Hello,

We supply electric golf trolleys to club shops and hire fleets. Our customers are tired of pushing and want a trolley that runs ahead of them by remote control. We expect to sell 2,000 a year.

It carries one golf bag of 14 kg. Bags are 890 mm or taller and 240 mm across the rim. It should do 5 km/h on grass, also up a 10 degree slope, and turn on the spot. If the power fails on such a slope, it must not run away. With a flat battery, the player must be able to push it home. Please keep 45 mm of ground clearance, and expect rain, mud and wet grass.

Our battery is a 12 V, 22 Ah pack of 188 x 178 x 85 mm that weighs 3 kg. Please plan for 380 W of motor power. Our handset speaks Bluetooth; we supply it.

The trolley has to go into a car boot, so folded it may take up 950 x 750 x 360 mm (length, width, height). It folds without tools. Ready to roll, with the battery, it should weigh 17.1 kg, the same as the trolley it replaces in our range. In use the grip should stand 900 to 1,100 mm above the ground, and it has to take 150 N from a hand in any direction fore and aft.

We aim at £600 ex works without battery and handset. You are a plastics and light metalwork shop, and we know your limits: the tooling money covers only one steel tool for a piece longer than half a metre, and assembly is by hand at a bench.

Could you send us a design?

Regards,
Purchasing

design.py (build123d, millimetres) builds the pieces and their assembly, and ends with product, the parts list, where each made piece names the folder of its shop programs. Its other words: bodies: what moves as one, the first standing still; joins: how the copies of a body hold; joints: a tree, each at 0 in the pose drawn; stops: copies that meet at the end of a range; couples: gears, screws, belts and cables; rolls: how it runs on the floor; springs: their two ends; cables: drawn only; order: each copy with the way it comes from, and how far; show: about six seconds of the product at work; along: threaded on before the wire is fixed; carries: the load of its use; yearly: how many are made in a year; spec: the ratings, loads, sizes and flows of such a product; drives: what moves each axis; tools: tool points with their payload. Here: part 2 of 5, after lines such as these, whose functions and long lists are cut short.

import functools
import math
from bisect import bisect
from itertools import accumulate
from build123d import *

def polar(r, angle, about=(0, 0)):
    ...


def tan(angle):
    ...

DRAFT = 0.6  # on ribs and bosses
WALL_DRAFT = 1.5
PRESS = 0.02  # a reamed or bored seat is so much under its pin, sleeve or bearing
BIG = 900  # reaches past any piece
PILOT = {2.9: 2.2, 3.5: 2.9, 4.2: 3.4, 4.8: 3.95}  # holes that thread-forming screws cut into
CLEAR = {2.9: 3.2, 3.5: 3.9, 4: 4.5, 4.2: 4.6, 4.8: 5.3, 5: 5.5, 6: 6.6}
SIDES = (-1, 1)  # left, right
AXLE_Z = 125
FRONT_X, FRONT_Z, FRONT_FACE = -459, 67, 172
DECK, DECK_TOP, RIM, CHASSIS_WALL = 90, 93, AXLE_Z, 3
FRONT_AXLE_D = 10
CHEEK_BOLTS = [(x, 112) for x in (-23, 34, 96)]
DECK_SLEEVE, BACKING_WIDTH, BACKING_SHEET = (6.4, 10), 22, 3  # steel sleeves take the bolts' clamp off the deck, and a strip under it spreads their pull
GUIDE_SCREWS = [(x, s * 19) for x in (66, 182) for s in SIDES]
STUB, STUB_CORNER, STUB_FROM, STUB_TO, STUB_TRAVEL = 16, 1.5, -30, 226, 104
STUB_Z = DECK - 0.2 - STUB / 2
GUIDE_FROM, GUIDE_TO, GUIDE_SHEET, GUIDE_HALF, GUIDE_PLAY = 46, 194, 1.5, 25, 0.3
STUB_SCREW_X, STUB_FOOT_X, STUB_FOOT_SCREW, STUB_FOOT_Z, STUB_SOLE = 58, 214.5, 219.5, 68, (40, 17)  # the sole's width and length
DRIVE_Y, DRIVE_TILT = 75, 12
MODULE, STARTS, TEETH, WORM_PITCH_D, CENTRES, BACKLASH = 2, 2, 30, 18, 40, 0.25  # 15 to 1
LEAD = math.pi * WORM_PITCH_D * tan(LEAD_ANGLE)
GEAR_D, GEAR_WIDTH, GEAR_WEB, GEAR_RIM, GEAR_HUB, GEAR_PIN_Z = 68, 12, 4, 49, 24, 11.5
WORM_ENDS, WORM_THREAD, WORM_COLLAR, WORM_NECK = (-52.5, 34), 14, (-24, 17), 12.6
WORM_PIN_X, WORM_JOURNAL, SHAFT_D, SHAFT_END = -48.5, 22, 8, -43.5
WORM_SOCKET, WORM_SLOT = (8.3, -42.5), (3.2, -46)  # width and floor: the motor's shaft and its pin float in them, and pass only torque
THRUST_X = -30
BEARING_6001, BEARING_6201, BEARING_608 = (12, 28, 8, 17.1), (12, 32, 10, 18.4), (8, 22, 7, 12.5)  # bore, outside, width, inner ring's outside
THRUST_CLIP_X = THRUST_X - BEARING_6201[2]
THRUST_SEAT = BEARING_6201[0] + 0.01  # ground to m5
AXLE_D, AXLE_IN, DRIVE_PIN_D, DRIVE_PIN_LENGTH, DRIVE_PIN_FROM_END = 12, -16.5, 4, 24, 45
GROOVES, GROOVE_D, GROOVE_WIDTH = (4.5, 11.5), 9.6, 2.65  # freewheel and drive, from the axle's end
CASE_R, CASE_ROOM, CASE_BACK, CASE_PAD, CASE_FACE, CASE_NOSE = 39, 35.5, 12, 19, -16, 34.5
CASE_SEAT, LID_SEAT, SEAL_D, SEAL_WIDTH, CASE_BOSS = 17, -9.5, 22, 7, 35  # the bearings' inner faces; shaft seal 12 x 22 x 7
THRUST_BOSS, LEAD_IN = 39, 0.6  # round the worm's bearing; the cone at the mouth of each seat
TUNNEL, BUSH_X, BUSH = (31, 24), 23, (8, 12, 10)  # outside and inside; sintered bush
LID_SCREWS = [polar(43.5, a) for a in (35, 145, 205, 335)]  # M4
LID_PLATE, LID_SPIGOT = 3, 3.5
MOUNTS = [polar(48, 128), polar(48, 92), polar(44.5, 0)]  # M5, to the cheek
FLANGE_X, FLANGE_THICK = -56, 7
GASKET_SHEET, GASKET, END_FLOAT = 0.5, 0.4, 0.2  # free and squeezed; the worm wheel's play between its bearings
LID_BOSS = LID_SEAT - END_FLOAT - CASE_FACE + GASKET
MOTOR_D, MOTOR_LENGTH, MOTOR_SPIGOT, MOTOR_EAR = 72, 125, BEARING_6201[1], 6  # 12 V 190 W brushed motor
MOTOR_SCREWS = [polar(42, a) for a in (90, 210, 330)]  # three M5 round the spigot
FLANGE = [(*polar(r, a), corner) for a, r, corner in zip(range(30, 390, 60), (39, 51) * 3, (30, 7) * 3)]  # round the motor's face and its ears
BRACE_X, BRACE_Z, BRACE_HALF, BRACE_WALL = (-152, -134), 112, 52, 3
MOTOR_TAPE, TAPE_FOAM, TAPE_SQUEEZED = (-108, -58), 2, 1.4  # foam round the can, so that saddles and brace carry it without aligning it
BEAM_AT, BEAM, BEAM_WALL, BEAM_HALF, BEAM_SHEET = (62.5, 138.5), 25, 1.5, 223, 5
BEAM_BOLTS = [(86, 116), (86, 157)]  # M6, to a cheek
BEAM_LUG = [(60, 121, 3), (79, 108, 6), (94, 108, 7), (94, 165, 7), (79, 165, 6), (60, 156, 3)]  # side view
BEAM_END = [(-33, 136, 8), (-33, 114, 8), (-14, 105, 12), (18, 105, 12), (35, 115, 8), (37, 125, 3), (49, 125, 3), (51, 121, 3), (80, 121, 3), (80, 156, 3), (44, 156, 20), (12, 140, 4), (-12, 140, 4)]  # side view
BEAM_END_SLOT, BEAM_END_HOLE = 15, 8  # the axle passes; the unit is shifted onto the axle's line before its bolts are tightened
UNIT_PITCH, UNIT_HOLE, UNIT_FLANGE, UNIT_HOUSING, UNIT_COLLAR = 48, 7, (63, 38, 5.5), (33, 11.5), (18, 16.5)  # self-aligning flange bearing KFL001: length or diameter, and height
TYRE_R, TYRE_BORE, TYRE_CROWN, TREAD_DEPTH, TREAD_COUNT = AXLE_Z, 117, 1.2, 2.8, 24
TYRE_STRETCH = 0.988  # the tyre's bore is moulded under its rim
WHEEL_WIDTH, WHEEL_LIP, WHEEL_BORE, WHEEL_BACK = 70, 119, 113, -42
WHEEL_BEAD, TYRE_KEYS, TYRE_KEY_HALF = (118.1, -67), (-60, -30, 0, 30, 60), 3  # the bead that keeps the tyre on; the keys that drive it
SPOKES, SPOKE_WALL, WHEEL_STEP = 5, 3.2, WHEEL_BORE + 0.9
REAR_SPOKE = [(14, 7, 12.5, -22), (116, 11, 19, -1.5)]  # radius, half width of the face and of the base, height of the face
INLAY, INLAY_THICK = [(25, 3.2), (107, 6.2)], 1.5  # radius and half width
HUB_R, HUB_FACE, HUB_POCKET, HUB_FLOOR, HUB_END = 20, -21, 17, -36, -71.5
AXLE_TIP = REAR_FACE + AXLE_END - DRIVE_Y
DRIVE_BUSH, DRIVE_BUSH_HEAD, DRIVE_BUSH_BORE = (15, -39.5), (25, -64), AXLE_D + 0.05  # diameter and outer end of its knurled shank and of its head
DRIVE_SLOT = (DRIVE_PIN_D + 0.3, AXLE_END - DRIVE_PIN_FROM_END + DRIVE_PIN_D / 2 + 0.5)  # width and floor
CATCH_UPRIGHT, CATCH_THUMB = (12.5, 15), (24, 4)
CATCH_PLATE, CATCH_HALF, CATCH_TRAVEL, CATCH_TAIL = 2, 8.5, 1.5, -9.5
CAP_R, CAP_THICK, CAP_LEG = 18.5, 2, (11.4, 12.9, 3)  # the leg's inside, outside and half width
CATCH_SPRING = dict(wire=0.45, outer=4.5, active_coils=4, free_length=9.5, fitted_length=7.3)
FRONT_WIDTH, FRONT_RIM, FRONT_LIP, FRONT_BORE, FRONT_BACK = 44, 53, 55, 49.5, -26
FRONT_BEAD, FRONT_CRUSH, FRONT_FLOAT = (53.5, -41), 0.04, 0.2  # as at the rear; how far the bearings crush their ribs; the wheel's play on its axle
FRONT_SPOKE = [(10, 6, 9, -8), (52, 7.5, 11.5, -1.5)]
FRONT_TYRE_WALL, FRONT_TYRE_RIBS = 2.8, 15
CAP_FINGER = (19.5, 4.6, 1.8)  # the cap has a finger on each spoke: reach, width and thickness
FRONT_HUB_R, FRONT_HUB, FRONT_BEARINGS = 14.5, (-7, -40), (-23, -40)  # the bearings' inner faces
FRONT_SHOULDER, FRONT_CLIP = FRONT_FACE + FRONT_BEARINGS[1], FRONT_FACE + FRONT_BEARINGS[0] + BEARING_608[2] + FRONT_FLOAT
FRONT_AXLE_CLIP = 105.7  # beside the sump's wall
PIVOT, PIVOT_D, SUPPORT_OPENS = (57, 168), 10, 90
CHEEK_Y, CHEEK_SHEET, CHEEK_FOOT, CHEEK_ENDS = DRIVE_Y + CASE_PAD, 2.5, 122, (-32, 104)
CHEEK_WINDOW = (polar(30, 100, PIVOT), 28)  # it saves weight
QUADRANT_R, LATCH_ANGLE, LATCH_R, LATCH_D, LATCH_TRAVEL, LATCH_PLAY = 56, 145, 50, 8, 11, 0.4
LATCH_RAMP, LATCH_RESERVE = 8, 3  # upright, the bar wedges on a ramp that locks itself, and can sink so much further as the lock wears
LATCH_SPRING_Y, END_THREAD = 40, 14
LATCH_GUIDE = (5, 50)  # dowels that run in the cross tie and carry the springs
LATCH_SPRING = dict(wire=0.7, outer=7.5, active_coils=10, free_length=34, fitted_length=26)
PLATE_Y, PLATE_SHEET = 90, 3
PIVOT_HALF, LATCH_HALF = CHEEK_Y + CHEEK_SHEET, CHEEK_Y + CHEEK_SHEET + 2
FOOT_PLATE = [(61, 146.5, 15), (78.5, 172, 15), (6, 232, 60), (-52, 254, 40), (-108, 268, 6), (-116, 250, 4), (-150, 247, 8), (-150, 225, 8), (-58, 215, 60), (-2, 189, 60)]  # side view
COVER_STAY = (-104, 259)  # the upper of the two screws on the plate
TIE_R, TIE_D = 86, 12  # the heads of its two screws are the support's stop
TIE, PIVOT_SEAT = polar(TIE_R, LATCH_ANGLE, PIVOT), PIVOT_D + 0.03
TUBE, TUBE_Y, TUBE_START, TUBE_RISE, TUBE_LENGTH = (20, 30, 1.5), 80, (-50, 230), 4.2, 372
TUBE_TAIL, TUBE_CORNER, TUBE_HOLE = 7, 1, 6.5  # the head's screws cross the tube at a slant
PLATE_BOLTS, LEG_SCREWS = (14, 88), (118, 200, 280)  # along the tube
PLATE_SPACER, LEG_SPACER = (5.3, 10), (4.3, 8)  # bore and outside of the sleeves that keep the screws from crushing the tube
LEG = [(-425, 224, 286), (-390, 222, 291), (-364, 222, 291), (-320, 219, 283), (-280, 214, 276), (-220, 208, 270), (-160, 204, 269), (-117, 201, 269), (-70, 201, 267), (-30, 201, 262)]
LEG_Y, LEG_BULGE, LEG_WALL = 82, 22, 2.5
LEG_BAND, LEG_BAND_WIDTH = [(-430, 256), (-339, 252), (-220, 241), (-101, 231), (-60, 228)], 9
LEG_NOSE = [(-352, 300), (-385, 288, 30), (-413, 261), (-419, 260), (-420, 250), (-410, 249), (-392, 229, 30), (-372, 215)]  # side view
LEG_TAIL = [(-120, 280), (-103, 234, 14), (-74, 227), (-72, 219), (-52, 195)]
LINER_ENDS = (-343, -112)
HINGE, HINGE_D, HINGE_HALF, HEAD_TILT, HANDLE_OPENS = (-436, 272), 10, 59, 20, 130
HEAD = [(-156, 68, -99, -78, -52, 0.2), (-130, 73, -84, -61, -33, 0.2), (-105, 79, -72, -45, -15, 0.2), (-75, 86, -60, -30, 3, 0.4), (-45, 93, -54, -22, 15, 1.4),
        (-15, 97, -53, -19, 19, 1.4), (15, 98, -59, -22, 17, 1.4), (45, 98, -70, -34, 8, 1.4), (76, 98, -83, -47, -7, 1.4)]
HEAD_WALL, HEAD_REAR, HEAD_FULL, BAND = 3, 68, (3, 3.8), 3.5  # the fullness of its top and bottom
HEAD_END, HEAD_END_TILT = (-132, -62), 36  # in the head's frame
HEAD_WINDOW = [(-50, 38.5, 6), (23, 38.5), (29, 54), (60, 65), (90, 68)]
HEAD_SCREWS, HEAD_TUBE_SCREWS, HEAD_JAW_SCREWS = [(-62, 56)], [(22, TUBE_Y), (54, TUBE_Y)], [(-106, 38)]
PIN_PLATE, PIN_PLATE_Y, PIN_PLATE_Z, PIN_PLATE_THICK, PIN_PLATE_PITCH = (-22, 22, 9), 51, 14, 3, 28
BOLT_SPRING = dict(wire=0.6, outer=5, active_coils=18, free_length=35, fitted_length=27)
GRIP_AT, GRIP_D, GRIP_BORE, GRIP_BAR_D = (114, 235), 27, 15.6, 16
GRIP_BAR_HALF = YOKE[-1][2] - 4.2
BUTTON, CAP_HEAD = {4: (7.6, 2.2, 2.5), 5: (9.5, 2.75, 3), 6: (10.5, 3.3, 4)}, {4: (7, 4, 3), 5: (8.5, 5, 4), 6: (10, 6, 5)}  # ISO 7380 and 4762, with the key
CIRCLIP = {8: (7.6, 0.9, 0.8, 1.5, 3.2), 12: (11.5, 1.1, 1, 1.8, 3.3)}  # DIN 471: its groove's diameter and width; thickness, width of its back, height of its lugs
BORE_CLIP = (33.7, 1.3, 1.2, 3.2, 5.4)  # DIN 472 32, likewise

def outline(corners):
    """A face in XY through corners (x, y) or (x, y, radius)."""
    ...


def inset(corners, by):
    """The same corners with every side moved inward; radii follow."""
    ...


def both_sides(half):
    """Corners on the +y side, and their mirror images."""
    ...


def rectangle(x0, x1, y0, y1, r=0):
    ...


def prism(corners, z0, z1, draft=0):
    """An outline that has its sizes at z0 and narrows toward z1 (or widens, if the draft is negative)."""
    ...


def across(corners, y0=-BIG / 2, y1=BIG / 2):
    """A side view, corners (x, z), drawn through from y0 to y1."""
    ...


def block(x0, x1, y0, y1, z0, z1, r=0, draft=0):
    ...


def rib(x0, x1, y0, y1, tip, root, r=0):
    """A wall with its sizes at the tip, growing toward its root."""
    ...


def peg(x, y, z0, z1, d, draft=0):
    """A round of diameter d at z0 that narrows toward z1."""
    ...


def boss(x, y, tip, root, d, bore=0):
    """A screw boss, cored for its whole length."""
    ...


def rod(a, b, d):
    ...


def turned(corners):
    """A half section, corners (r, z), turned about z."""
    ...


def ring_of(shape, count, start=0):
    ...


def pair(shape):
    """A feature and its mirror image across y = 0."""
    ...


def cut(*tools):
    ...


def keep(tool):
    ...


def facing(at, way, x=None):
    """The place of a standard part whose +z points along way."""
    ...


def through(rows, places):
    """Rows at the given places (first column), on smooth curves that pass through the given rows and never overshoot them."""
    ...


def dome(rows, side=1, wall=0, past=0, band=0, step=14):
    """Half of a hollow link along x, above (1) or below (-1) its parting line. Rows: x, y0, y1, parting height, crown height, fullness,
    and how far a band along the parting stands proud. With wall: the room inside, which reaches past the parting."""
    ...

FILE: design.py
def stub_socket():
    s = STUB / 2 + 0.1
    return block(-s, s, -s, s, STUB_TO - STUB_FOOT_X, -1, 0, -DRAFT)


def make_stub_foot():
    """z points to the tail. A socket for the bar's end on a sole that is rounded at both ends, so that it rides over turf either way.
    It is no lower than the bumper: pulled out, it lands at 12 degrees of pitch."""
    (wide, long), drop, s = STUB_SOLE, STUB_Z - STUB_FOOT_Z, STUB / 2 + 3.1
    middle, ends = long / 2, 2.5 - drop
    with BuildPart() as foot:
        with BuildSketch(Plane.YZ.offset(-wide / 2)):
            with BuildLine():
                Polyline((ends, 0), (ends + 2, 0), (ends + 2.2, middle), (ends + 2, long), (ends, long))
                ThreePointArc((ends, long), (-drop, middle), (ends, 0))
            make_face()
        extrude(amount=wide, dir=(1, 0, 0))
        keep(across([(-wide / 2 + 1.5, 0), (wide / 2 - 1.5, 0), (wide / 2, middle), (wide / 2 - 1.5, long), (-wide / 2 + 1.5, long), (-wide / 2, middle)]))
        add([block(-s, s, 1.5 - s, s, middle, z, 2, DRAFT) for z in (0, STUB_TO + 3 - STUB_FOOT_X)])
        cut(stub_socket())
        cut(rod((0, 0, STUB_FOOT_SCREW - STUB_FOOT_X), (s + 2, 0, STUB_FOOT_SCREW - STUB_FOOT_X), CLEAR[5]))
    return foot.part


def hat(inside, flange, sheet):
    """Half the section of a hat channel, corners (y, z) from the flange's top, bent to a radius of one thickness."""
    half, depth = inside
    return [(0, -depth), (half, -depth, sheet), (half, 0, 2 * sheet), (flange, 0), (flange, -sheet), (half + sheet, -sheet, sheet), (half + sheet, -depth - sheet, 2 * sheet), (0, -depth - sheet)]


def guide_slot():
    """The clamp screw runs in it; its ends stop the stub."""
    with BuildSketch() as slot:
        with Locations((STUB_SCREW_X + STUB_TRAVEL / 2, 0)):
            SlotCenterToCenter(STUB_TRAVEL - 0.4, 5.4)
    return slot.sketch


def make_stub_guide():
    """The flanges lie under z = 0."""
    half = hat((STUB / 2 + GUIDE_PLAY, STUB + 0.2), GUIDE_HALF, GUIDE_SHEET)[1:-1]
    with BuildPart() as guide:
        with BuildSketch(Plane.YZ.offset(GUIDE_FROM)):
            add(outline(half + [(-p[0], *p[1:]) for p in half[::-1]]))
        extrude(amount=GUIDE_TO - GUIDE_FROM, dir=(1, 0, 0))
        with BuildSketch():
            with Locations(*GUIDE_SCREWS):
                Circle(CLEAR[4.8] / 2)
            add(guide_slot())
        extrude(amount=-30, mode=Mode.SUBTRACT)
    return guide.part


# ---------------------------------------------------------------- worm drive


def drive_frame(side):
    """The left drive's z points outward; the right one's case is its mirror image."""
    return Pos(0, side * DRIVE_Y, AXLE_Z) * Rot(90, 0, -DRIVE_TILT)


def motor_frame(side):
    """On the motor's face, z along its shaft and y up."""
    return drive_frame(side) * facing((FLANGE_X - GASKET, -CENTRES, 0), (1, 0, 0), (0, 0, -1))


def motor_room(side):
    return motor_frame(side) * peg(0, 0, 0, -MOTOR_LENGTH, MOTOR_D + 2 * TAPE_SQUEEZED)


def along_worm(shape):
    """From the motor's frame, at x = 0, into the drive's."""
    return facing((0, -CENTRES, 0), (1, 0, 0), (0, 0, -1)) * shape


def case_rooms():
    """The room for the wheel, which the die's core forms, and the worm's tunnel, which its slide forms. Each seat is cast with a cone at its mouth."""
    seat, thrust, bush, shoulder = BEARING_6001[1] / 2, BEARING_6201[1] / 2, BUSH[1] / 2, CASE_NOSE - SEAL_WIDTH
    wheel = turned([(0, CASE_FACE - 3), (CASE_ROOM - 0.25, CASE_FACE - 3), (CASE_ROOM - 1, CASE_BACK - 3.2, 1), (seat + 0.9, CASE_BACK - 3.2, 1), (seat + LEAD_IN, CASE_SEAT - 1), (seat - 0.3, CASE_SEAT + 0.5),
                    (seat - 0.5, CASE_SEAT + 7.6), (9.8, CASE_SEAT + 7.6), (9.7, shoulder), (0, shoulder)])
    worm = along_worm(turned([(0, FLANGE_X - 3), (thrust + LEAD_IN + 0.1, FLANGE_X - 3), (thrust + LEAD_IN, FLANGE_X), (thrust - 0.3, FLANGE_X + 1.2), (thrust - 0.8, THRUST_X - 0.4), (TUNNEL[1] / 2 + 0.6, THRUST_X - 0.4),
                              (TUNNEL[1] / 2 - 0.3, BUSH_X, 1), (bush + LEAD_IN, BUSH_X), (bush - 0.5, BUSH_X + 1.2), (bush - 0.9, BUSH_X + 15), (0, BUSH_X + 15)]))
    return wheel, worm


def seal_pocket():
    r = SEAL_D / 2
    return turned([(0, CASE_NOSE + 1), (r + LEAD_IN + 0.1, CASE_NOSE + 1), (r + LEAD_IN, CASE_NOSE), (r - 0.3, CASE_NOSE - 1.2), (r - 0.42, CASE_NOSE - SEAL_WIDTH), (0, CASE_NOSE - SEAL_WIDTH)])


def case_pins():
    """Tapered leads for the tapped holes."""
    return [peg(x, y, CASE_FACE - 1.5, CASE_FACE + 13, 3.2, 1) for x, y in LID_SCREWS] + [peg(x, y, -1, 11, 3.9, 1.5) for x, y in MOUNTS]


def web(at, z0, z1, draft):
    """Ties an ear to the round wall."""
    r, a = math.hypot(*at), math.degrees(math.atan2(at[1], at[0]))
    return prism([polar(CASE_R - 2, a - 7), polar(r, a - 5.5), polar(r, a + 5.5), polar(CASE_R - 2, a + 7)], z0, z1, draft)


def case_casting(stock=0.5):
    """The left gear case as it leaves the die, parted at z = 0."""
    face = CASE_FACE - stock
    with BuildPart() as case:
        add(turned([(0, face), (CASE_R - 0.4, face), (CASE_R, 0), (CASE_R - 0.4, CASE_BACK, 3), (CASE_BOSS / 2, CASE_BACK, 1), (CASE_BOSS / 2 - 0.3, CASE_SEAT + 11, 2),
                    (14.5, CASE_SEAT + 11), (14.3, CASE_NOSE, 1), (0, CASE_NOSE)]))
        add([peg(x, y, 0, face, 10.5, WALL_DRAFT) for x, y in LID_SCREWS] + [peg(x, y, 0, 2, 10.5, 20) for x, y in LID_SCREWS])
        add([peg(x, y, 0, CASE_PAD, 12, WALL_DRAFT) for x, y in MOUNTS])
        add([web(at, 0, CASE_BACK - 3, WALL_DRAFT) for at in MOUNTS] + [web(at, 0, face, WALL_DRAFT) for at in LID_SCREWS])
        add([peg(*polar(CASE_R + 1, 211), 0, z, 7, WALL_DRAFT) for z in (face, CASE_BACK - 3)])  # fills the corner between wall and bearing boss
        add(along_worm(turned([(0, FLANGE_X), (THRUST_BOSS / 2, FLANGE_X), (THRUST_BOSS / 2, THRUST_X + 2, 1), (TUNNEL[0] / 2, THRUST_X + 3.5), (TUNNEL[0] / 2, BUSH_X + 3, 2), (9.5, BUSH_X + 4),
                               (9.5, BUSH_X + 17, 1), (2, BUSH_X + 18.5), (0, BUSH_X + 18.5)])))
        back = FLANGE_X + FLANGE_THICK
        add(along_worm(prism(FLANGE, FLANGE_X - stock, back + 1) & across([(-50, FLANGE_X - 2), (50, FLANGE_X - 2), (50, back - 0.6), (0, back + 0.3), (-50, back - 0.6)])))
        cut(*case_rooms(), seal_pocket())
        cut(*case_pins())
    return case.part


def make_gear_case_left():
    """It is packed with 40 g of synthetic worm gear grease, for life, before its lid goes on."""
    groove, wide, *_ = BORE_CLIP
    with BuildPart() as case:
        add(case_casting())
        cut(peg(0, 0, CASE_FACE, CASE_FACE - 5, 2 * CASE_R + 7), *[peg(x, y, CASE_FACE, CASE_FACE - 5, 13) for x, y in LID_SCREWS], block(FLANGE_X - 2, FLANGE_X, -100, 20, -60, 60))
        cut(peg(0, 0, CASE_FACE - 1, CASE_FACE + 4, 2 * CASE_ROOM), peg(0, 0, CASE_SEAT - 2, CASE_SEAT + BEARING_6001[2], BEARING_6001[1] - PRESS), peg(0, 0, CASE_NOSE - SEAL_WIDTH, CASE_NOSE + 1, SEAL_D))
        cut(*[peg(x, y, CASE_FACE - 1, CASE_FACE + 14, 4) for x, y in LID_SCREWS], *[peg(x, y, -1, CASE_PAD + 1, 5) for x, y in MOUNTS])
        cut(*[along_worm(tool) for tool in (peg(0, 0, FLANGE_X - 1, THRUST_X, BEARING_6201[1] + PRESS), peg(0, 0, THRUST_CLIP_X, THRUST_CLIP_X - wide, groove), peg(0, 0, BUSH_X - 4, BUSH_X + BUSH[2] + 0.6, BUSH[1]),
                                            *[peg(x, y, FLANGE_X - 1, FLANGE_X + FLANGE_THICK + 1, 5) for x, y in MOTOR_SCREWS])])
    return case.part


def make_gear_case_right():
    with BuildPart() as case:
        add(make_gear_case_left())
        mirror(about=Plane.XY, mode=Mode.REPLACE)
    return case.part


def lid_casting(stock=0.4):
    """Its sealing face lies on z = 0, and its spigot and bearing boss stand up from it."""
    top, floor = LID_BOSS, LID_BOSS - BEARING_6001[2]
    with BuildPart() as lid:
        add(turned([(0, floor - 4.5), (16, floor - 4.5, 1), (18, -3), (CASE_R - 0.3, -3, 1), (CASE_R, stock), (CASE_ROOM + stock, stock), (CASE_ROOM + stock - 0.15, LID_SPIGOT), (CASE_ROOM - 2.8, LID_SPIGOT),
                    (CASE_ROOM - 3, 0, 1), (17.8, 0, 1), (17.4, top), (14 + LEAD_IN, top), (14 - stock, top - 1.2), (13.7 - stock, floor + stock), (11, floor + stock), (10.8, floor - 1.5), (0, floor - 1.5)]))
        add([peg(x, y, stock, -3, 11, 3) for x, y in LID_SCREWS])
        add([web(at, stock, -LID_PLATE, 3) for at in LID_SCREWS])
        cut(*[peg(x, y, 2, -4, CLEAR[4]) for x, y in LID_SCREWS])
    return lid.part


def make_gear_lid():
    with BuildPart() as lid:
        add(lid_casting())
        cut(turned([(CASE_ROOM - 0.03, 0), (60, 0), (60, 6), (CASE_ROOM - 0.5, 6), (CASE_ROOM - 0.5, LID_SPIGOT), (CASE_ROOM - 0.03, LID_SPIGOT - 0.5)]))
        cut(peg(0, 0, LID_BOSS + 1, LID_BOSS - BEARING_6001[2], BEARING_6001[1] - PRESS))
    return lid.part


def make_lid_gasket():
    with BuildPart() as gasket:
        with BuildSketch():
            Circle(CASE_R)
            with Locations(*LID_SCREWS):
                Circle(5.8)
                Circle(CLEAR[4] / 2, mode=Mode.SUBTRACT)
            Circle(CASE_ROOM + 0.2, mode=Mode.SUBTRACT)
        extrude(amount=GASKET_SHEET)
    return gasket.part


def make_motor_gasket():
    with BuildPart() as gasket:
        with BuildSketch():
            add(outline(FLANGE))
            Circle(MOTOR_SPIGOT / 2 + 0.5, mode=Mode.SUBTRACT)
            with Locations(*MOTOR_SCREWS):
                Circle(CLEAR[5] / 2, mode=Mode.SUBTRACT)
        extrude(amount=GASKET_SHEET)
    return gasket.part


def worm_groove():
    """Half widths of the thread's groove at its root and at the worm's tip, with their radii."""
    half = lambda r: LEAD / STARTS / 4 + BACKLASH / 2 + (r - WORM_PITCH_D / 2) * tan(20)
    return [(r, half(r)) for r in (WORM_PITCH_D / 2 - 1.25 * MODULE, WORM_PITCH_D / 2 + MODULE + 0.3)]


def worm_profile():
    """Corners (r, z) of the worm's core, from the journal's end to the motor's."""
    (z0, z1), (collar_z, collar), journal, seat = WORM_ENDS, WORM_COLLAR, (BUSH[0] - 0.04) / 2, THRUST_SEAT / 2
    groove, wide, *_ = CIRCLIP[BEARING_6201[0]]
    return [(journal - 0.5, z1), (journal, z1 - 0.5), (journal, WORM_JOURNAL), (WORM_NECK / 2, WORM_JOURNAL), (WORM_NECK / 2, collar_z), (collar / 2, collar_z), (collar / 2, THRUST_X), (seat, THRUST_X),
            (seat, THRUST_CLIP_X), (groove / 2, THRUST_CLIP_X), (groove / 2, THRUST_CLIP_X - wide), (seat - 0.05, THRUST_CLIP_X - wide), (seat - 0.05, z0 + 0.5), (seat - 0.55, z0)]


def make_worm():
    """Along z, right-handed, two starts."""
    (root, narrow), (tip, wide) = worm_groove()
    (z0, z1), (socket, floor), (slot, slot_end) = WORM_ENDS, WORM_SOCKET, WORM_SLOT
    section = Plane.XZ * outline([(root, -narrow), (tip, -wide), (tip, wide), (root, narrow)])
    turn = Solid.sweep(section, Wire([Edge.make_helix(LEAD, LEAD, WORM_PITCH_D / 2)]), is_frenet=True)
    with BuildPart() as worm:
        add(peg(0, 0, -WORM_THREAD, WORM_THREAD, WORM_PITCH_D + 2 * MODULE).rotate(Axis.Z, 77))
        for k in range(-5, 3):
            cut(Pos(0, 0, k * LEAD / STARTS) * turn)
        add(turned([(0, z1), *worm_profile(), (0, z0)]))
        cut(turned([(0, z0), (socket / 2 + 0.4, z0), (socket / 2, z0 + 0.4), (socket / 2, floor), (0, floor)]), block(-10, 10, -slot / 2, slot / 2, z0, slot_end))
    return worm.part


def gear_gap(z):
    """What the worm's thread sweeps out of the wheel at height z, with its backlash: one gap, on the wheel's -y side."""
    (root, narrow), (tip, _) = worm_groove()
    pitch, rolling = LEAD / STARTS, LEAD / STARTS * TEETH / 2 / math.pi
    radii = [tip + (max(root, abs(z) + 0.01) - tip) * k / 40 for k in range(41)]
    floor = CENTRES - math.sqrt(tip**2 - z**2)

    def flank(reach, side):
        turns = []
        for r in radii:
            x, y = side * (pitch / 2 + BACKLASH / 2 - narrow - (r - root) * tan(20)) + LEAD * math.asin(z / r) / 2 / math.pi, CENTRES - math.sqrt(r**2 - z**2)
            turns += [math.asin(at / reach) - (at - x) / rolling for s in SIDES if y <= reach for at in [s * math.sqrt(reach**2 - y**2)]]
        return Vector(*polar(reach, math.degrees(max(turns, key=lambda turn: side * turn)) - 90), z)

    left, right = ([flank(floor + (GEAR_D / 2 + 0.5 - floor) * k / 4, side) for k in range(5)] for side in SIDES)
    return Wire([Edge.make_spline(left), Edge.make_line(left[-1], right[-1]), Edge.make_spline(right[::-1]), Edge.make_line(right[0], left[0])])


def gear_blank():
    """Corners (r, z) of the wheel's half section. Its hub's ends touch the bearings' inner rings only."""
    w, web, hub, rim, tip, ring = GEAR_WIDTH / 2, GEAR_WEB / 2, GEAR_HUB / 2, GEAR_RIM / 2, GEAR_D / 2, BEARING_6001[3] / 2 - 0.05
    return [(AXLE_D / 2, LID_SEAT), (ring, LID_SEAT), (ring, LID_SEAT + 1), (hub, LID_SEAT + 1), (hub, -web, 2), (rim - 1, -web, 2), (rim, -w), (tip, -w),
            (tip, w), (rim, w), (rim - 1, web, 2), (hub, web, 2), (hub, CASE_SEAT - 1), (ring, CASE_SEAT - 1), (ring, CASE_SEAT), (AXLE_D / 2, CASE_SEAT)]


def make_worm_wheel():
    """A stock wheel with a hobbed throat: its teeth wrap round the worm and bear along lines, with about 220 MPa at 13 N m."""
    gap = Solid.make_loft([gear_gap(k * (GEAR_WIDTH + 0.4) / 4) for k in range(-2, 3)])
    with BuildPart() as wheel:
        add(turned(gear_blank()))
        Torus(CENTRES, WORM_PITCH_D / 2 - MODULE + 0.2, mode=Mode.SUBTRACT)
        cut(ring_of(gap, TEETH, 180 / TEETH))
        cut(rod((0, -GEAR_HUB, GEAR_PIN_Z), (0, GEAR_HUB, GEAR_PIN_Z), DRIVE_PIN_D))
    return wheel.part


def make_half_axle():
    """In the drive's frame."""
    with BuildPart() as axle:
        with Locations((0, 0, AXLE_IN)):
            Cylinder(AXLE_D / 2, AXLE_TIP - AXLE_IN, align=(Align.CENTER, Align.CENTER, Align.MIN))
        chamfer(axle.edges().filter_by(GeomType.CIRCLE), 1)
        cut(*[turned(rectangle(GROOVE_D / 2, AXLE_D, AXLE_TIP - g - GROOVE_WIDTH / 2, AXLE_TIP - g + GROOVE_WIDTH / 2)) for g in GROOVES])
        for z, d in ((GEAR_PIN_Z, DRIVE_PIN_D), (AXLE_TIP - DRIVE_PIN_FROM_END, DRIVE_PIN_D - PRESS)):
            with Locations(Location((0, 0, z), (90, 0, 0))):
                Hole(d / 2)
    return axle.part


def make_axle_beam():
    """Along y, about its middle."""
    with BuildPart() as beam:
        with BuildSketch(Plane.XZ):
            RectangleRounded(BEAM, BEAM, TUBE_CORNER)
            Rectangle(BEAM - 2 * BEAM_WALL, BEAM - 2 * BEAM_WALL, mode=Mode.SUBTRACT)
        extrude(amount=BEAM_HALF, both=True)
    return beam.part


def make_beam_lug():
    """Flat, in side view. It forks over the beam from behind."""
    with BuildPart() as lug:
        with BuildSketch():
            add(outline(BEAM_LUG))
            with Locations(BEAM_AT):
                Rectangle(BEAM, BEAM + 0.2, mode=Mode.SUBTRACT)
            with Locations(*BEAM_BOLTS):
                Circle(CLEAR[6] / 2, mode=Mode.SUBTRACT)
        extrude(amount=BEAM_SHEET, dir=(0, 0, 1))
    return lug.part


def make_beam_end():
    """Flat, in side view. The hole over the tube vents it for welding, and drains it."""
    with BuildPart() as plate:
        with BuildSketch():
            add(outline(BEAM_END))
            with Locations((0, AXLE_Z + 15)):
                SlotCenterToCenter(30, BEAM_END_SLOT, 90, mode=Mode.SUBTRACT)
            with Locations(*[(k * UNIT_PITCH / 2, AXLE_Z) for k in SIDES]):
                Circle(BEAM_END_HOLE / 2, mode=Mode.SUBTRACT)
            with Locations(BEAM_AT):
                Circle(BEAM / 2 - BEAM_WALL - 1, mode=Mode.SUBTRACT)
        extrude(amount=BEAM_SHEET, dir=(0, 0, 1))
    return plate.part


def brace_arch(grow):
    """Over the right motor's can, with walls straight down."""
    r = MOTOR_D / 2 + TAPE_SQUEEZED + grow
    return motor_frame(1) * prism([(-r - 0.6, -30), (r + 0.6, -30), (r - 0.2, r, r - 1), (-r + 0.2, r, r - 1)], -40, -MOTOR_LENGTH)


def make_motor_brace():
    """Drawn over the right motor."""
    x0, x1 = BRACE_X[0] - 7, BRACE_X[1] + 7
    with BuildPart() as brace:
        add(brace_arch(BRACE_WALL) & block(x0, x1, 0, 150, BRACE_Z, 170, 0, WALL_DRAFT))
        add(block(x0 - 0.5, x1 + 0.5, DRIVE_Y - BRACE_HALF - 5.5, DRIVE_Y + BRACE_HALF + 5.5, BRACE_Z, BRACE_Z + 4, 4, WALL_DRAFT))
        cut(brace_arch(0))
        with Locations(*[(x, DRIVE_Y + k * BRACE_HALF, BRACE_Z + 4) for x in BRACE_X for k in SIDES]):
            Hole(CLEAR[4.2] / 2)
    return brace.part


# ---------------------------------------------------------------- wheels


def spoke(rows, back, wall=0):
    """One spoke along -y: a channel with rounded shoulders, open behind. With wall: the room in it."""
    wires = []
    for r, face, base, top in rows:
        lean = (base - face) / (top - back)
        corners = [(-base - lean * bool(wall), back - bool(wall)), (base + lean * bool(wall), back - bool(wall)), (face, top, 4.6), (-face, top, 4.6)]
        corners = [(x, low if k < 2 else z, *rest) for k, ((x, z, *rest), (_, low, *_)) in enumerate(zip(inset(corners, wall), corners))]
        wires.append((Plane.XZ.offset(r) * outline(corners)).outer_wire())
    return Solid.make_loft(wires, ruled=True)


def spoke_face(rows):
    """The plane of a spoke's face, y toward the hub, with its origin over the axle."""
    (r0, _, _, z0), (r1, _, _, z1) = rows
    return Plane((0, 0, z0 - r0 * (z1 - z0) / (r1 - r0)), x_dir=(1, 0, 0), z_dir=(0, z1 - z0, r1 - r0))


def inlay_outline(grow=0):
    (r0, w0), (r1, w1) = INLAY
    return inset([(-w0, -r0, 1), (-w1, -r1, 1), (w1, -r1, 1), (w0, -r0, 1)], -grow)


def rear_wheel_hollows():
    """All that is cored from behind: the spokes' channels, the drive bush's seat, and the hub between the four ribs round it."""
    (shank, end), (_, shoulder) = DRIVE_BUSH, DRIVE_BUSH_HEAD
    channel = spoke(REAR_SPOKE, WHEEL_BACK, SPOKE_WALL) & turned([(HUB_R - 0.4, WHEEL_BACK - 2), (WHEEL_STEP - 0.1, WHEEL_BACK - 2), (WHEEL_STEP - 0.6, 0), (HUB_R + 0.1, 0)])
    hub = turned([(0, HUB_END - 1), (14.3, HUB_END - 1), (13.9, end), (10.35, end), (10.05, shoulder), (0, shoulder)]).rotate(Axis.Z, 45)
    seat = turned([(0, shoulder), (shank / 2 + 0.5, shoulder), (shank / 2 - 2 * PRESS, shoulder + 1), (shank / 2 - 2 * PRESS, end), (0, end)])
    groove = turned(rectangle(HUB_POCKET + 0.42, HUB_R + 0.4, WHEEL_BACK - 2, HUB_FLOOR - 2.8))
    return [*ring_of(channel, SPOKES), groove, seat, hub.cut(*ring_of(rib(8, 20, -1.1, 1.1, shoulder + 0.5, HUB_FLOOR), 4, 45))]


def tyre_keys(z0, z1, stretch=1):
    """Ribs across the rim, on the two sides that its mould's jaws leave by."""
    band = turned(rectangle(TYRE_BORE - 2.2, (WHEEL_BEAD[0] - 0.1) * stretch, z0, z1))
    half = lambda x: TYRE_KEY_HALF + (TYRE_R - x) * tan(3)
    return [band & prism([(s * x, y + k * half(x)) for x, k in ((90, -1), (TYRE_R, -1), (TYRE_R, 1), (90, 1))], z0 - 1, z1 + 1) for y in TYRE_KEYS for s in SIDES]

def make_rear_wheel():
    bead, behind = WHEEL_BEAD
    with BuildPart() as wheel:
        add(ring_of(spoke(REAR_SPOKE, WHEEL_BACK) & peg(0, 0, 1, -50, 2 * WHEEL_BORE + 4), SPOKES))
        add(turned([(WHEEL_BORE + 0.6, -0.6), (WHEEL_BORE + 1.2, 0), (WHEEL_LIP - 0.6, 0), (WHEEL_LIP, -0.6), (WHEEL_LIP, -2.8), (TYRE_BORE + 0.6, -3), (TYRE_BORE - 0.1, behind),
                    (bead, behind - 0.2), (bead - 0.1, -WHEEL_WIDTH), (WHEEL_STEP + 0.3, -WHEEL_WIDTH), (WHEEL_STEP, WHEEL_BACK), (WHEEL_BORE, WHEEL_BACK)]))
        add(tyre_keys(behind - 0.5, WHEEL_BACK - 2))
        add(turned([(0, HUB_FACE), (HUB_R - 0.3, HUB_FACE), (HUB_R, WHEEL_BACK), (HUB_POCKET + 0.4, WHEEL_BACK), (HUB_POCKET, HUB_END), (0, HUB_END)]))
        cut(*rear_wheel_hollows())
        cut(*ring_of(spoke_face(REAR_SPOKE).location * prism(inlay_outline(0.8), 0.3 - INLAY_THICK, 3, -15), SPOKES))
        with BuildPart(mode=Mode.SUBTRACT):  # the catch's pocket, with guides for it and its spring
            add(peg(0, 0, HUB_FLOOR, HUB_FACE + 1, 2 * HUB_POCKET, -DRAFT))
            cut(*[block(k * (CATCH_HALF + 1) - 0.8, k * (CATCH_HALF + 1) + 0.8, -8, 8, HUB_FLOOR, HUB_FLOOR + 2.5) for k in SIDES])
            cut(*[block(k * 3.4 - 0.8, k * 3.4 + 0.8, -20, CATCH_TAIL - CATCH_TRAVEL, HUB_FLOOR + 5, HUB_FLOOR, 0, -DRAFT) for k in SIDES])
        cut(peg(0, 0, HUB_FACE, HUB_END, AXLE_D + 0.5))
        cut(*[block(min(k * 10.4, k * (CAP_LEG[1] + 0.1)), max(k * 10.4, k * (CAP_LEG[1] + 0.1)), -CAP_LEG[2] - 0.3, CAP_LEG[2] + 0.3, HUB_FLOOR - 4, HUB_FLOOR + 1) for k in SIDES])
    return wheel.part


def make_drive_bush():
    """In the wheel's frame. Its knurled shank is pressed into the hub; it takes the drive pin in its slot, and runs on the axle in freewheel."""
    (shank, end), (head, shoulder), (slot, floor), bore = DRIVE_BUSH, DRIVE_BUSH_HEAD, DRIVE_SLOT, DRIVE_BUSH_BORE / 2
    with BuildPart() as bush:
        add(turned([(bore, end), (shank / 2 - 0.5, end), (shank / 2, end - 0.5), (shank / 2, shoulder), (head / 2, shoulder), (head / 2, HUB_END), (bore + 0.8, HUB_END), (bore, HUB_END + 0.8)]))
        cut(block(-slot / 2, slot / 2, -head, head, HUB_END, floor))
    return bush.part


def make_rear_tyre():
    """Stretched over the rim. Trefoil pockets run in from both shoulders."""
    front, back, middle = -3, 0.4 - WHEEL_WIDTH, -(WHEEL_WIDTH + 3) / 2
    bead, behind, bore = WHEEL_BEAD[0] * TYRE_STRETCH, WHEEL_BEAD[1], TYRE_BORE * TYRE_STRETCH
    trefoil = [(-12.4, -2), (-11.6, 15, 5.5), (-5, 15.6, 0.8), (-4.6, 25, 4.4), (4.6, 25, 4.4), (5, 15.6, 0.8), (11.6, 15, 5.5), (12.4, -2)]
    pocket = prism(trefoil, TYRE_R - TREAD_DEPTH - TYRE_CROWN / 2, TYRE_R + 2)
    with BuildPart() as tyre:
        with BuildSketch(Plane.XZ):
            with BuildLine():
                Polyline((TYRE_R - TYRE_CROWN, back), (bead + 0.1, back), (bead, behind), (bore, behind), (bore + 0.6, front), (TYRE_R - TYRE_CROWN, front))
                ThreePointArc((TYRE_R - TYRE_CROWN, front), (TYRE_R, middle), (TYRE_R - TYRE_CROWN, back))
            make_face()
        revolve(axis=Axis.Z)
        cut(tyre_keys(behind - 1, front + 1, TYRE_STRETCH))
        cut(*ring_of(Pos(0, 0, front) * Rot(-90, 0, 0) * pocket, TREAD_COUNT), *ring_of(Pos(0, 0, back) * Rot(90, 0, 0) * pocket, TREAD_COUNT, 180 / TREAD_COUNT))
    return tyre.part


def make_spoke_inlay():
    with BuildPart() as inlay:
        with BuildSketch():
            add(outline(inlay_outline()))
        extrude(amount=INLAY_THICK, dir=(0, 0, 1))
    return inlay.part


def make_wheel_catch():
    """Its eye stands off centre and sits in the axle's groove, until a thumb presses it toward the axle."""
    y0, y1 = CATCH_UPRIGHT
    top = HUB_FACE + 2.4
    with BuildPart() as catch:
        with BuildSketch(Plane.XY.offset(HUB_FLOOR + 0.05)):
            add(outline([(-CATCH_HALF, CATCH_TAIL, 3), (CATCH_HALF, CATCH_TAIL, 3), (CATCH_HALF, 9, 2), (4, y1), (-4, y1), (-CATCH_HALF, 9, 2)]))
            with Locations((0, CATCH_TRAVEL)):
                Circle(AXLE_D / 2 + 0.3, mode=Mode.SUBTRACT)
        extrude(amount=CATCH_PLATE - 0.1, dir=(0, 0, 1))
        add(block(-4, 4, CATCH_TAIL, CATCH_TAIL + 2, HUB_FLOOR + 1, HUB_FLOOR + 5))
        add(Solid.extrude(Plane.YZ.offset(-CATCH_THUMB[1]) * outline([(y0, HUB_FLOOR + 1), (y1, HUB_FLOOR + 1), (y1 + 0.3, top - 2), (CATCH_THUMB[0], top - 2), (CATCH_THUMB[0], top, 1), (y0 + 0.3, top, 1)]), (2 * CATCH_THUMB[1], 0, 0))
            & block(-CATCH_THUMB[1], CATCH_THUMB[1], 0, 30, HUB_FLOOR + 1, 0, 0, DRAFT))
    return catch.part


def make_hub_cap():
    inside, outside, half = CAP_LEG
    barb = HUB_FLOOR - 3.55
    leg = across([(inside - 0.4, HUB_FACE + 1), (inside, barb - 2.5), (outside, barb - 2.5), (outside + 0.6, barb - 0.4), (outside + 0.6, barb), (outside, barb), (outside + 0.3, HUB_FACE + 1)], -9, 9)
    with BuildPart() as cap:
        with Locations((0, 0, HUB_FACE)):
            Cylinder(CAP_R, CAP_THICK, align=(Align.CENTER, Align.CENTER, Align.MIN))
        fillet(cap.edges().group_by(Axis.Z)[-1], 1.2)
        add(turned([(HUB_POCKET - 1.7, HUB_FACE), (HUB_POCKET - 1.6, HUB_FACE - 3), (HUB_POCKET - 0.1, HUB_FACE - 3), (HUB_POCKET, HUB_FACE)]).cut(block(-20, 20, -half - 1, half + 1, 0, -40)))
        add(ring_of(leg & rib(-20, 20, -half + 0.2, half - 0.2, barb - 3, HUB_FACE + 1), 2))
        add([rib(k * 7.6 - 0.6, k * 7.6 + 0.6, -6, 6, HUB_FLOOR + CATCH_PLATE + 0.15, HUB_FACE) for k in SIDES] + [rib(-1, 1, -15.5, -11.5, HUB_FLOOR + 4.9, HUB_FACE)])
        cut(block(-CATCH_THUMB[1] - 0.3, CATCH_THUMB[1] + 0.3, CATCH_UPRIGHT[0] - CATCH_TRAVEL - 0.3, 30, HUB_FACE - 5, HUB_FACE + 5))
    return cap.part


def front_wheel_hollows():
    return ring_of(spoke(FRONT_SPOKE, FRONT_BACK, 3) & turned([(FRONT_HUB_R, FRONT_BACK - 2), (FRONT_BORE + 0.8, FRONT_BACK - 2), (FRONT_BORE + 0.5, 0), (FRONT_HUB_R + 0.3, 0)]), SPOKES)


def make_front_wheel():
    _, outside, width, _ = BEARING_608
    (front, back), (near, far) = FRONT_HUB, FRONT_BEARINGS
    r, step, (bead, behind) = outside / 2 - FRONT_CRUSH, FRONT_BORE + 0.9, FRONT_BEAD
    with BuildPart() as wheel:
        add(ring_of(spoke(FRONT_SPOKE, FRONT_BACK) & peg(0, 0, 1, -50, 2 * FRONT_BORE + 3), SPOKES))
        add(turned([(FRONT_BORE + 0.5, -0.6), (FRONT_BORE + 1.1, 0), (FRONT_LIP - 0.6, 0), (FRONT_LIP, -0.6), (FRONT_LIP, -2.3), (FRONT_RIM + 0.5, -2.5), (FRONT_RIM, behind),
                    (bead, behind - 0.2), (bead - 0.1, -FRONT_WIDTH), (step + 0.2, -FRONT_WIDTH), (step, FRONT_BACK), (FRONT_BORE, FRONT_BACK)]))
        add(turned([(0, front), (FRONT_HUB_R - 0.2, front), (FRONT_HUB_R + 0.2, FRONT_BACK), (FRONT_HUB_R - 0.1, FRONT_BACK), (FRONT_HUB_R - 0.4, back), (0, back)]))
        cut(*front_wheel_hollows())
        cut(*ring_of(spoke_face(FRONT_SPOKE).location * prism([(-1.2, -19, 1), (-1.8, -46, 1), (1.8, -46, 1), (1.2, -19, 1)], -1, 3, -20), SPOKES))
        cut(*ring_of(block(-CAP_FINGER[1] / 2 - 0.3, CAP_FINGER[1] / 2 + 0.3, -CAP_FINGER[0] - 0.3, -10, front, 0, 0.6, -3), SPOKES))
        cut(turned([(0, front), (r + 0.23, front), (r + 0.1, near + width), (r, near + width), (r, near), (r - 1.5, near), (r - 1.7, (near + far + width) / 2), (r - 1.5, far + width), (r, far + width), (r, back), (0, back)]))
        cut(*[flute for floor, mouth in ((near, front + 1), (far + width, back - 1)) for flute in ring_of(peg(r - 2.6, 0, floor, mouth, 6.6, -1), 2 * SPOKES)])  # the ribs between them grip the bearings
    return wheel.part


def front_tyre_hollows():
    """Pockets from behind, between ribs."""
    inner, outer = FRONT_RIM + 0.3 + FRONT_TYRE_WALL, FRONT_Z - 1.2 - FRONT_TYRE_WALL
    room = turned([(inner, -FRONT_WIDTH - 1), (outer + 0.2, -FRONT_WIDTH - 1), (outer - 0.3, -4.5, 4), (inner + 0.5, -4.5, 1)])
    return list(room.cut(*ring_of(rib(FRONT_RIM, FRONT_Z, -0.7, 0.7, -FRONT_WIDTH - 2, 0), FRONT_TYRE_RIBS)).solids())


def make_front_tyre():
    """Hard and smooth, so that it slides sideways over grass when the drives turn the trolley. It snaps over the rim's bead."""
    bead, behind, bore = FRONT_BEAD[0] + 0.1, FRONT_BEAD[1], FRONT_RIM - 2 * PRESS
    with BuildPart() as tyre:
        add(turned([(bore + 0.5, -2.5), (FRONT_LIP + 0.2, -2.5), (FRONT_LIP + 0.5, -0.5), (FRONT_Z - 1.5, -1.5, 7), (FRONT_Z + 0.02, -FRONT_WIDTH / 2, 20), (FRONT_Z - 1, 0.3 - FRONT_WIDTH, 2),
                    (bead + 0.1, 0.3 - FRONT_WIDTH), (bead, behind + 0.1), (bore, behind + 0.1)]))
        cut(front_tyre_hollows())
    return tyre.part


def make_front_cap():
    """A soft plug, 3 % over the hub's mouth."""
    r, (reach, wide, thick) = BEARING_608[1] / 2 + 0.55, CAP_FINGER
    with BuildPart() as cap:
        add(turned([(0, 0), (r - 2.1, 0), (r - 2, -5), (r - 0.7, -5), (r - 0.06, -4), (r, 0), (FRONT_HUB_R - 0.5, 0), (FRONT_HUB_R - 0.6, thick, 1), (0, thick)]))
        add(ring_of(block(-wide / 2, wide / 2, -reach, -r, 0, thick, 0.6, 3), SPOKES))
    return cap.part


def front_axle_profile():
    """Corners (r, z) from one end to the middle."""
    r, seat, end = FRONT_AXLE_D / 2, (BEARING_608[0] - 0.02) / 2, FRONT_CLIP + 3
    return [(seat - 0.5, end), (seat, end - 0.5), (seat, FRONT_SHOULDER), (r, FRONT_SHOULDER)]


def make_front_axle():
    half = front_axle_profile()
    with BuildPart() as axle:
        add(turned([(0, half[0][1]), *half, *[(r, -z) for r, z in half[::-1]], (0, -half[0][1])]))
        cut(*[turned(rectangle(groove / 2, 9, s * z, s * (z + width))) for s in SIDES for z, groove, width in ((FRONT_CLIP, *CIRCLIP[8][:2]), (FRONT_AXLE_CLIP, 8, 1.3))])
    return axle.part


# ---------------------------------------------------------------- support


def on_tube(along, up=0):
    return polar(up, 90 - TUBE_RISE, polar(along, 180 - TUBE_RISE, TUBE_START))


def mounts_on_cheek():
    return [polar(math.hypot(x, y), math.degrees(math.atan2(y, x)) - DRIVE_TILT, (0, AXLE_Z)) for x, y in MOUNTS]


def on_quadrant(angle, r, aside):
    """So far from the pivot along that angle, and so far beside that line, toward the folded side."""
    return polar(aside, angle + 90, polar(r, angle, PIVOT))


def cheek_face(bottom):
    """A cheek in side view down to that height. Its quadrant has a plain notch for the folded support. Upright, the tie's screw lies on the ear,
    and the latch bar, on the ramp of the other notch, presses it there: no play is left."""
    (x0, x1), (beam_x, beam_z), at = CHEEK_ENDS, BEAM_AT, on_quadrant
    half, horn, head, ear = (LATCH_D + LATCH_PLAY) / 2, LATCH_R + LATCH_TRAVEL + 4, CAP_HEAD[6][0] / 2, TIE_R + 6
    shut, open_, floor = LATCH_ANGLE, LATCH_ANGLE - SUPPORT_OPENS, LATCH_R - LATCH_D / 2 - LATCH_RESERVE
    ramp = lambda r: at(open_, r, LATCH_D / 2 / math.cos(math.radians(LATCH_RAMP)) + (r - LATCH_R) * tan(LATCH_RAMP))
    with BuildSketch() as face:
        with Locations(PIVOT):
            Circle(QUADRANT_R)
        add(outline([at(open_, 20, 0), at(open_, BIG, 0), at(shut, BIG, 0), at(shut, 20, 0)]), mode=Mode.INTERSECT)
        add(outline([(x0, bottom), (x1, bottom), (x1, 176, 30), (*at(open_, ear, -head - 10), 4), (*at(open_, ear, -head), 1.5), at(open_, floor, -head), at(open_, floor, 1),
                     at(shut, LATCH_R, -1), at(shut, LATCH_R, half), (*at(shut, horn, half), 1.5), (*at(shut, horn, half + 9), 2), (x0, 180, 8)]))
        add(outline([at(open_, floor, -head), at(open_, horn, -head), ramp(horn), (*ramp(floor), 1.5)]), mode=Mode.SUBTRACT)
        with Locations(Location(at(shut, LATCH_R - LATCH_D / 2 - 0.05 + 15, 0), shut)):
            RectangleRounded(30, 2 * half, 1.5, mode=Mode.SUBTRACT)
        with Locations((beam_x, beam_z + (BEAM + 1) / 2)):
            RectangleRounded(BEAM + 1, 150, 1.5, align=(Align.CENTER, Align.MAX), mode=Mode.SUBTRACT)
        for places, d in (([PIVOT], PIVOT_SEAT), ([(0, AXLE_Z)], CASE_BOSS + 0.5), (mounts_on_cheek(), CLEAR[5]), (BEAM_BOLTS, CLEAR[6]), (CHEEK_WINDOW[:1], CHEEK_WINDOW[1])):
            with Locations(*places):
                Circle(d / 2, mode=Mode.SUBTRACT)
    return face.sketch


def make_cheek_left():
    t = CHEEK_SHEET
    bend = [(-CHEEK_Y, DECK_TOP + 3 * t), (-CHEEK_Y, DECK_TOP, 2 * t), (-CHEEK_FOOT, DECK_TOP), (-CHEEK_FOOT, DECK_TOP + t), (-CHEEK_Y - t, DECK_TOP + t, t), (-CHEEK_Y - t, DECK_TOP + 3 * t)]
    with BuildPart() as cheek:
        extrude(Plane.XZ.offset(CHEEK_Y) * cheek_face(DECK_TOP + 3 * t), t, dir=(0, -1, 0))
        for x0, x1 in ((CHEEK_ENDS[0], BEAM_AT[0] - (BEAM + 1) / 2), (BEAM_AT[0] + (BEAM + 1) / 2, CHEEK_ENDS[1])):
            extrude(Plane.YZ.offset(x0) * outline(bend), x1 - x0, dir=(1, 0, 0))
        with Locations(*[(x, -y, DECK_TOP + t) for x, y in CHEEK_BOLTS]):
            Hole(CLEAR[6] / 2)
    return cheek.part


def make_cheek_right():
    with BuildPart() as cheek:
        add(make_cheek_left())
        mirror(about=Plane.XZ, mode=Mode.REPLACE)
    return cheek.part


def make_backing_strip():
    x0, x1 = CHEEK_ENDS
    with BuildPart() as strip:
        with BuildSketch():
            add(outline(rectangle(x0, x1, -BACKING_WIDTH / 2, BACKING_WIDTH / 2, 4)))
            with Locations(*[(x, 0) for x, _ in CHEEK_BOLTS]):
                Circle(CLEAR[6] / 2, mode=Mode.SUBTRACT)
        extrude(amount=BACKING_SHEET, dir=(0, 0, 1))
    return strip.part


def make_foot_plate():
    """Flat, in side view."""
    with BuildPart() as plate:
        with BuildSketch():
            add(outline(FOOT_PLATE))
            with Locations(PIVOT):
                Circle(6, mode=Mode.SUBTRACT)  # flanged bush 10 x 12
            with Locations(Location(on_quadrant(LATCH_ANGLE, LATCH_R + (LATCH_TRAVEL - LATCH_RESERVE - 0.15) / 2, LATCH_PLAY / 2 - 0.02), LATCH_ANGLE)):
                SlotCenterToCenter(LATCH_TRAVEL + LATCH_RESERVE - 0.15, LATCH_D + LATCH_PLAY, mode=Mode.SUBTRACT)  # the wedged bar bears on its rear flank
            with Locations(TIE):
                Circle(CLEAR[6] / 2, mode=Mode.SUBTRACT)
            with Locations(*[on_tube(a) for a in PLATE_BOLTS]):
                Circle(CLEAR[5] / 2, mode=Mode.SUBTRACT)
            with Locations(COVER_STAY):
                Circle(CLEAR[4.2] / 2, mode=Mode.SUBTRACT)
        extrude(amount=PLATE_SHEET, dir=(0, 0, 1))
    return plate.part


def cross_rod(d, half, thread=0, guides=0):
    """A round bar along z, with a tapped hole in each end, and cross holes along x for the latch's guides."""
    with BuildPart() as bar:
        Cylinder(d / 2, 2 * half)
        chamfer(bar.edges().filter_by(GeomType.CIRCLE), 0.5)
        if thread:
            cut(*[peg(0, 0, s * half, s * (half - END_THREAD), thread) for s in SIDES])
        if guides:
            cut(*[rod((-d, 0, s * LATCH_SPRING_Y), (d, 0, s * LATCH_SPRING_Y), guides) for s in SIDES])
    return bar.part


def make_pivot_rod():
    return cross_rod(PIVOT_D, PIVOT_HALF, 6)


def make_latch_bar():
    return cross_rod(LATCH_D, LATCH_HALF, guides=LATCH_GUIDE[0])


def make_cross_tie():
    return cross_rod(TIE_D, PLATE_Y, 6, LATCH_GUIDE[0] + 0.2)


def make_hinge_pin():
    return cross_rod(HINGE_D, HINGE_HALF)


def make_grip_bar():
    return cross_rod(GRIP_BAR_D, GRIP_BAR_HALF, 5)


def coil(wire, outer, fitted_length, **_):
    with BuildPart() as spring:
        with BuildSketch():
            Circle(outer / 2)
            Circle(outer / 2 - wire, mode=Mode.SUBTRACT)
        extrude(amount=fitted_length)
    return spring.part


def make_latch_spring():
    return coil(**LATCH_SPRING)


def make_bolt_spring():
    return coil(**BOLT_SPRING)


def make_catch_spring():
    return coil(**CATCH_SPRING)


HEAD_FRAME = Plane((HINGE[0], 0, HINGE[1]), x_dir=(math.cos(math.radians(HEAD_TILT)), 0, math.sin(math.radians(HEAD_TILT))), z_dir=(-tan(HEAD_TILT), 0, 1)).location
JAW_FRAME = Pos(HEAD_END[0], 0, HEAD_END[1]) * Rot(0, -HEAD_END_TILT, 0) * Rot(0, 0, 180)  # in the head's frame: x out of its end, z off its top


def tube_frame(y):
    """x runs along a leg's tube from its lower end toward the head."""
    return Pos(TUBE_START[0], y, TUBE_START[1]) * Rot(0, TUBE_RISE, 0) * Rot(0, 0, 180)


def head_screw_holes():
    """Where the head's screws cross the tube's upper and lower wall: (along, up)."""
    inverse = tube_frame(0).inverse() * HEAD_FRAME
    out = []
    for x, _ in HEAD_TUBE_SCREWS:
        a, b = ((inverse * Pos(x, 0, z)).position for z in (0, -50))
        out += [(a.X + (b.X - a.X) * (up - a.Z) / (b.Z - a.Z), up) for up in (s * (TUBE[1] - TUBE[2]) / 2 for s in SIDES)]
    return out


def make_leg_tube():
    wide, high, wall = TUBE
    with BuildPart() as tube:
        with BuildSketch(Plane.YZ.offset(-TUBE_TAIL)):
            RectangleRounded(wide, high, TUBE_CORNER)
            Rectangle(wide - 2 * wall, high - 2 * wall, mode=Mode.SUBTRACT)
        extrude(amount=TUBE_TAIL + TUBE_LENGTH)
        for places, (_, outside) in ((PLATE_BOLTS, PLATE_SPACER), (LEG_SCREWS, LEG_SPACER)):
            with Locations(*[Location((a, 0, 0), (90, 0, 0)) for a in places]):
                Hole((outside - PRESS) / 2)
        with Locations(*[(a, 0, up) for a, up in head_screw_holes()]):
            Cylinder(TUBE_HOLE / 2, 2 * wall, mode=Mode.SUBTRACT)
    return tube.part


def make_tube_core():
    """In the tube's frame. It shuts the tube's upper end, and keeps the head's screws from crushing it."""
    wide, high, wall = TUBE
    (a, _), (b, _), (c, _), (d, _) = sorted(head_screw_holes())
    r, start, top = TUBE_HOLE / 2, a - TUBE_HOLE / 2 - 2.5, high / 2 - wall - 0.05
    fins = (start + 1, b + r + 1.25, c - r - 1.25, TUBE_LENGTH - 1.1)
    with BuildPart() as core:
        for z in (-top, top):
            add([block(start + 0.2, TUBE_LENGTH - 0.3, -r - 2.5, r + 2.5, 0, z, 0, DRAFT), *[block(x - 1.1, x + 1.1, wall + 0.2 - wide / 2, wide / 2 - wall - 0.2, 0, z, 0, DRAFT) for x in fins]])
        for z in (-top, top):
            cut(*[block(x0, x1, -r, r, 0, z, 2.5, -DRAFT) for x0, x1 in ((a - r, b + r), (b + r + 2.5, c - r - 2.5), (c - r, d + r))])
    return core.part


@functools.cache
def leg_body(side, wall=0, past=0):
    """In side view, z outward from the leg's parting: the cover (1) or the liner on its inner side (-1)."""
    return dome([(x, low, high, 0, side * LEG_BULGE, 2.4 if side > 0 else 2, 0) for x, low, high in LEG], side, wall, past, step=18)


def leg_cover_trim():
    return [prism(LEG_NOSE + [(-460, 215), (-460, 300)], -0.0001, 40, -WALL_DRAFT), prism(LEG_TAIL + [(0, 195), (0, 280)], -0.0001, 40, -WALL_DRAFT)]


def make_leg_cover_left():
    seat = TUBE_Y + TUBE[0] / 2 - LEG_Y
    band = [(x, z + LEG_BAND_WIDTH / 2) for x, z in LEG_BAND] + [(x, z - LEG_BAND_WIDTH / 2) for x, z in LEG_BAND[::-1]]
    with BuildPart() as cover:
        add(leg_body(1))
        add(prism(band, 10, 30, 3) & leg_body(1, -1.2))
        cut(leg_body(1, LEG_WALL, 1))
        inside = [boss(*on_tube(a), seat, 30, 8.4, PILOT[4.2]) for a in LEG_SCREWS]
        inside += [rib(on_tube(a - 14)[0] - 0.8, on_tube(a - 14)[0] + 0.8, 190, 300, seat, 30) for a in LEG_SCREWS]
        add([s for f in inside for s in (f & leg_body(1, LEG_WALL / 2, 1)).solids()])
        cut(*leg_cover_trim())
    return cover.part


def make_leg_cover_right():
    with BuildPart() as cover:
        add(make_leg_cover_left())
        mirror(about=Plane.XY, mode=Mode.REPLACE)
    return cover.part


def leg_liner_trim():
    return [block(-500, LINER_ENDS[0], 150, 350, 0.0001, -40, 0, -WALL_DRAFT), block(LINER_ENDS[1] + 16, 0, 150, 350, 0.0001, -40, 0, -WALL_DRAFT)]


def leg_liner_wells(grow=0):
    return [peg(*on_tube(a), TUBE_Y - TUBE[0] / 2 - LEG_Y - LEG_WALL + grow, -30, 9 + 2 * grow, -WALL_DRAFT) for a in LEG_SCREWS]


def make_leg_liner_left():
    seat = TUBE_Y - TUBE[0] / 2 - LEG_Y
    with BuildPart() as liner:
        add(leg_body(-1))
        cut(leg_body(-1, LEG_WALL, 1))
        inside = leg_liner_wells(LEG_WALL) + [boss(*COVER_STAY, PLATE_Y - LEG_Y, -30, 8, PILOT[4.2])]
        add([s for f in inside for s in (f & leg_body(-1, LEG_WALL / 2, 12)).solids()])
        cut(*leg_liner_trim(), *leg_liner_wells())
        cut(*[peg(*on_tube(a), seat + 1, -30, CLEAR[4.2]) for a in LEG_SCREWS])
    return liner.part


def make_leg_liner_right():
    with BuildPart() as liner:
        add(make_leg_liner_left())
        mirror(about=Plane.XY, mode=Mode.REPLACE)
    return liner.part


# ---------------------------------------------------------------- head


@functools.cache
def head_body(side, wall=0, past=0):
    rows = [(x, -half, half, mid, top if side > 0 else bottom, HEAD_FULL[side < 0], proud) for x, half, bottom, mid, top, proud in HEAD]
    return dome(rows, side, wall, past, BAND * (side > 0), step=12)


def head_ends(side):
    """What is cut from a shell's two ends."""
    lean = side * tan(WALL_DRAFT)
    return [JAW_FRAME * block(0, 100, -150, 150, -100, 100), across([(HEAD_REAR + 70 * lean, -115), (HEAD_REAR - 70 * lean, 25), (150, 25), (150, -115)])]


def head_parting(x):
    return through(HEAD, [x])[0][3]


def clamp_level(frame, up, x):
    """The height, at x in the head's frame, of the face that lies up from a frame's middle plane."""
    plane = Plane(frame * Pos(0, 0, up))
    return plane.origin.Z - (x - plane.origin.X) * plane.z_dir.X / plane.z_dir.Z


def head_screws():
    """x, y, the level of the screw's head, and where the upper and lower boss end."""
    tube = HEAD_FRAME.inverse() * tube_frame(0)
    rows = [(x, y, head_parting(x) - 9, head_parting(x), head_parting(x)) for x, y in HEAD_SCREWS]
    rows += [(x, y, clamp_level(tube, -TUBE[1] / 2, x) - 6, clamp_level(tube, TUBE[1] / 2, x) - 2, clamp_level(tube, 0, x)) for x, y in HEAD_TUBE_SCREWS]
    rows += [(x, y, clamp_level(JAW_FRAME, 0, x) - 10.5, clamp_level(JAW_FRAME, 0, x) - 4, clamp_level(JAW_FRAME, 0, x) + 5) for x, y in HEAD_JAW_SCREWS]
    return [(x, s * y, *rest) for x, y, *rest in rows for s in SIDES]


def beyond_face(frame, up, side):
    return frame * block(-BIG, BIG, -BIG, BIG, up, side * BIG)


def pin_seats(grow=0):
    """The recesses for the pin plates and the pin's grooves, which the die's upper half forms."""
    x0, x1, half = PIN_PLATE
    r = HINGE_D / 2 + 0.05 + grow
    groove = across([(-r - 0.35, 25), (-r, -r, r - 0.1), (r, -r, r - 0.1), (r + 0.35, 25)], 30, 80) & block(-20, 20, 25, HINGE_HALF + 0.3 + grow, -20, 30, 0, -DRAFT)
    return pair(block(x0 - 0.3 - grow, x1 + 0.3 + grow, 30, PIN_PLATE_Y + half + 0.3 + grow, PIN_PLATE_Z - grow, 30, 2 + grow, -WALL_DRAFT).fuse(groove))


def head_window(grow=0):
    return prism(inset(both_sides(HEAD_WINDOW), -grow), 25, -60, -DRAFT)
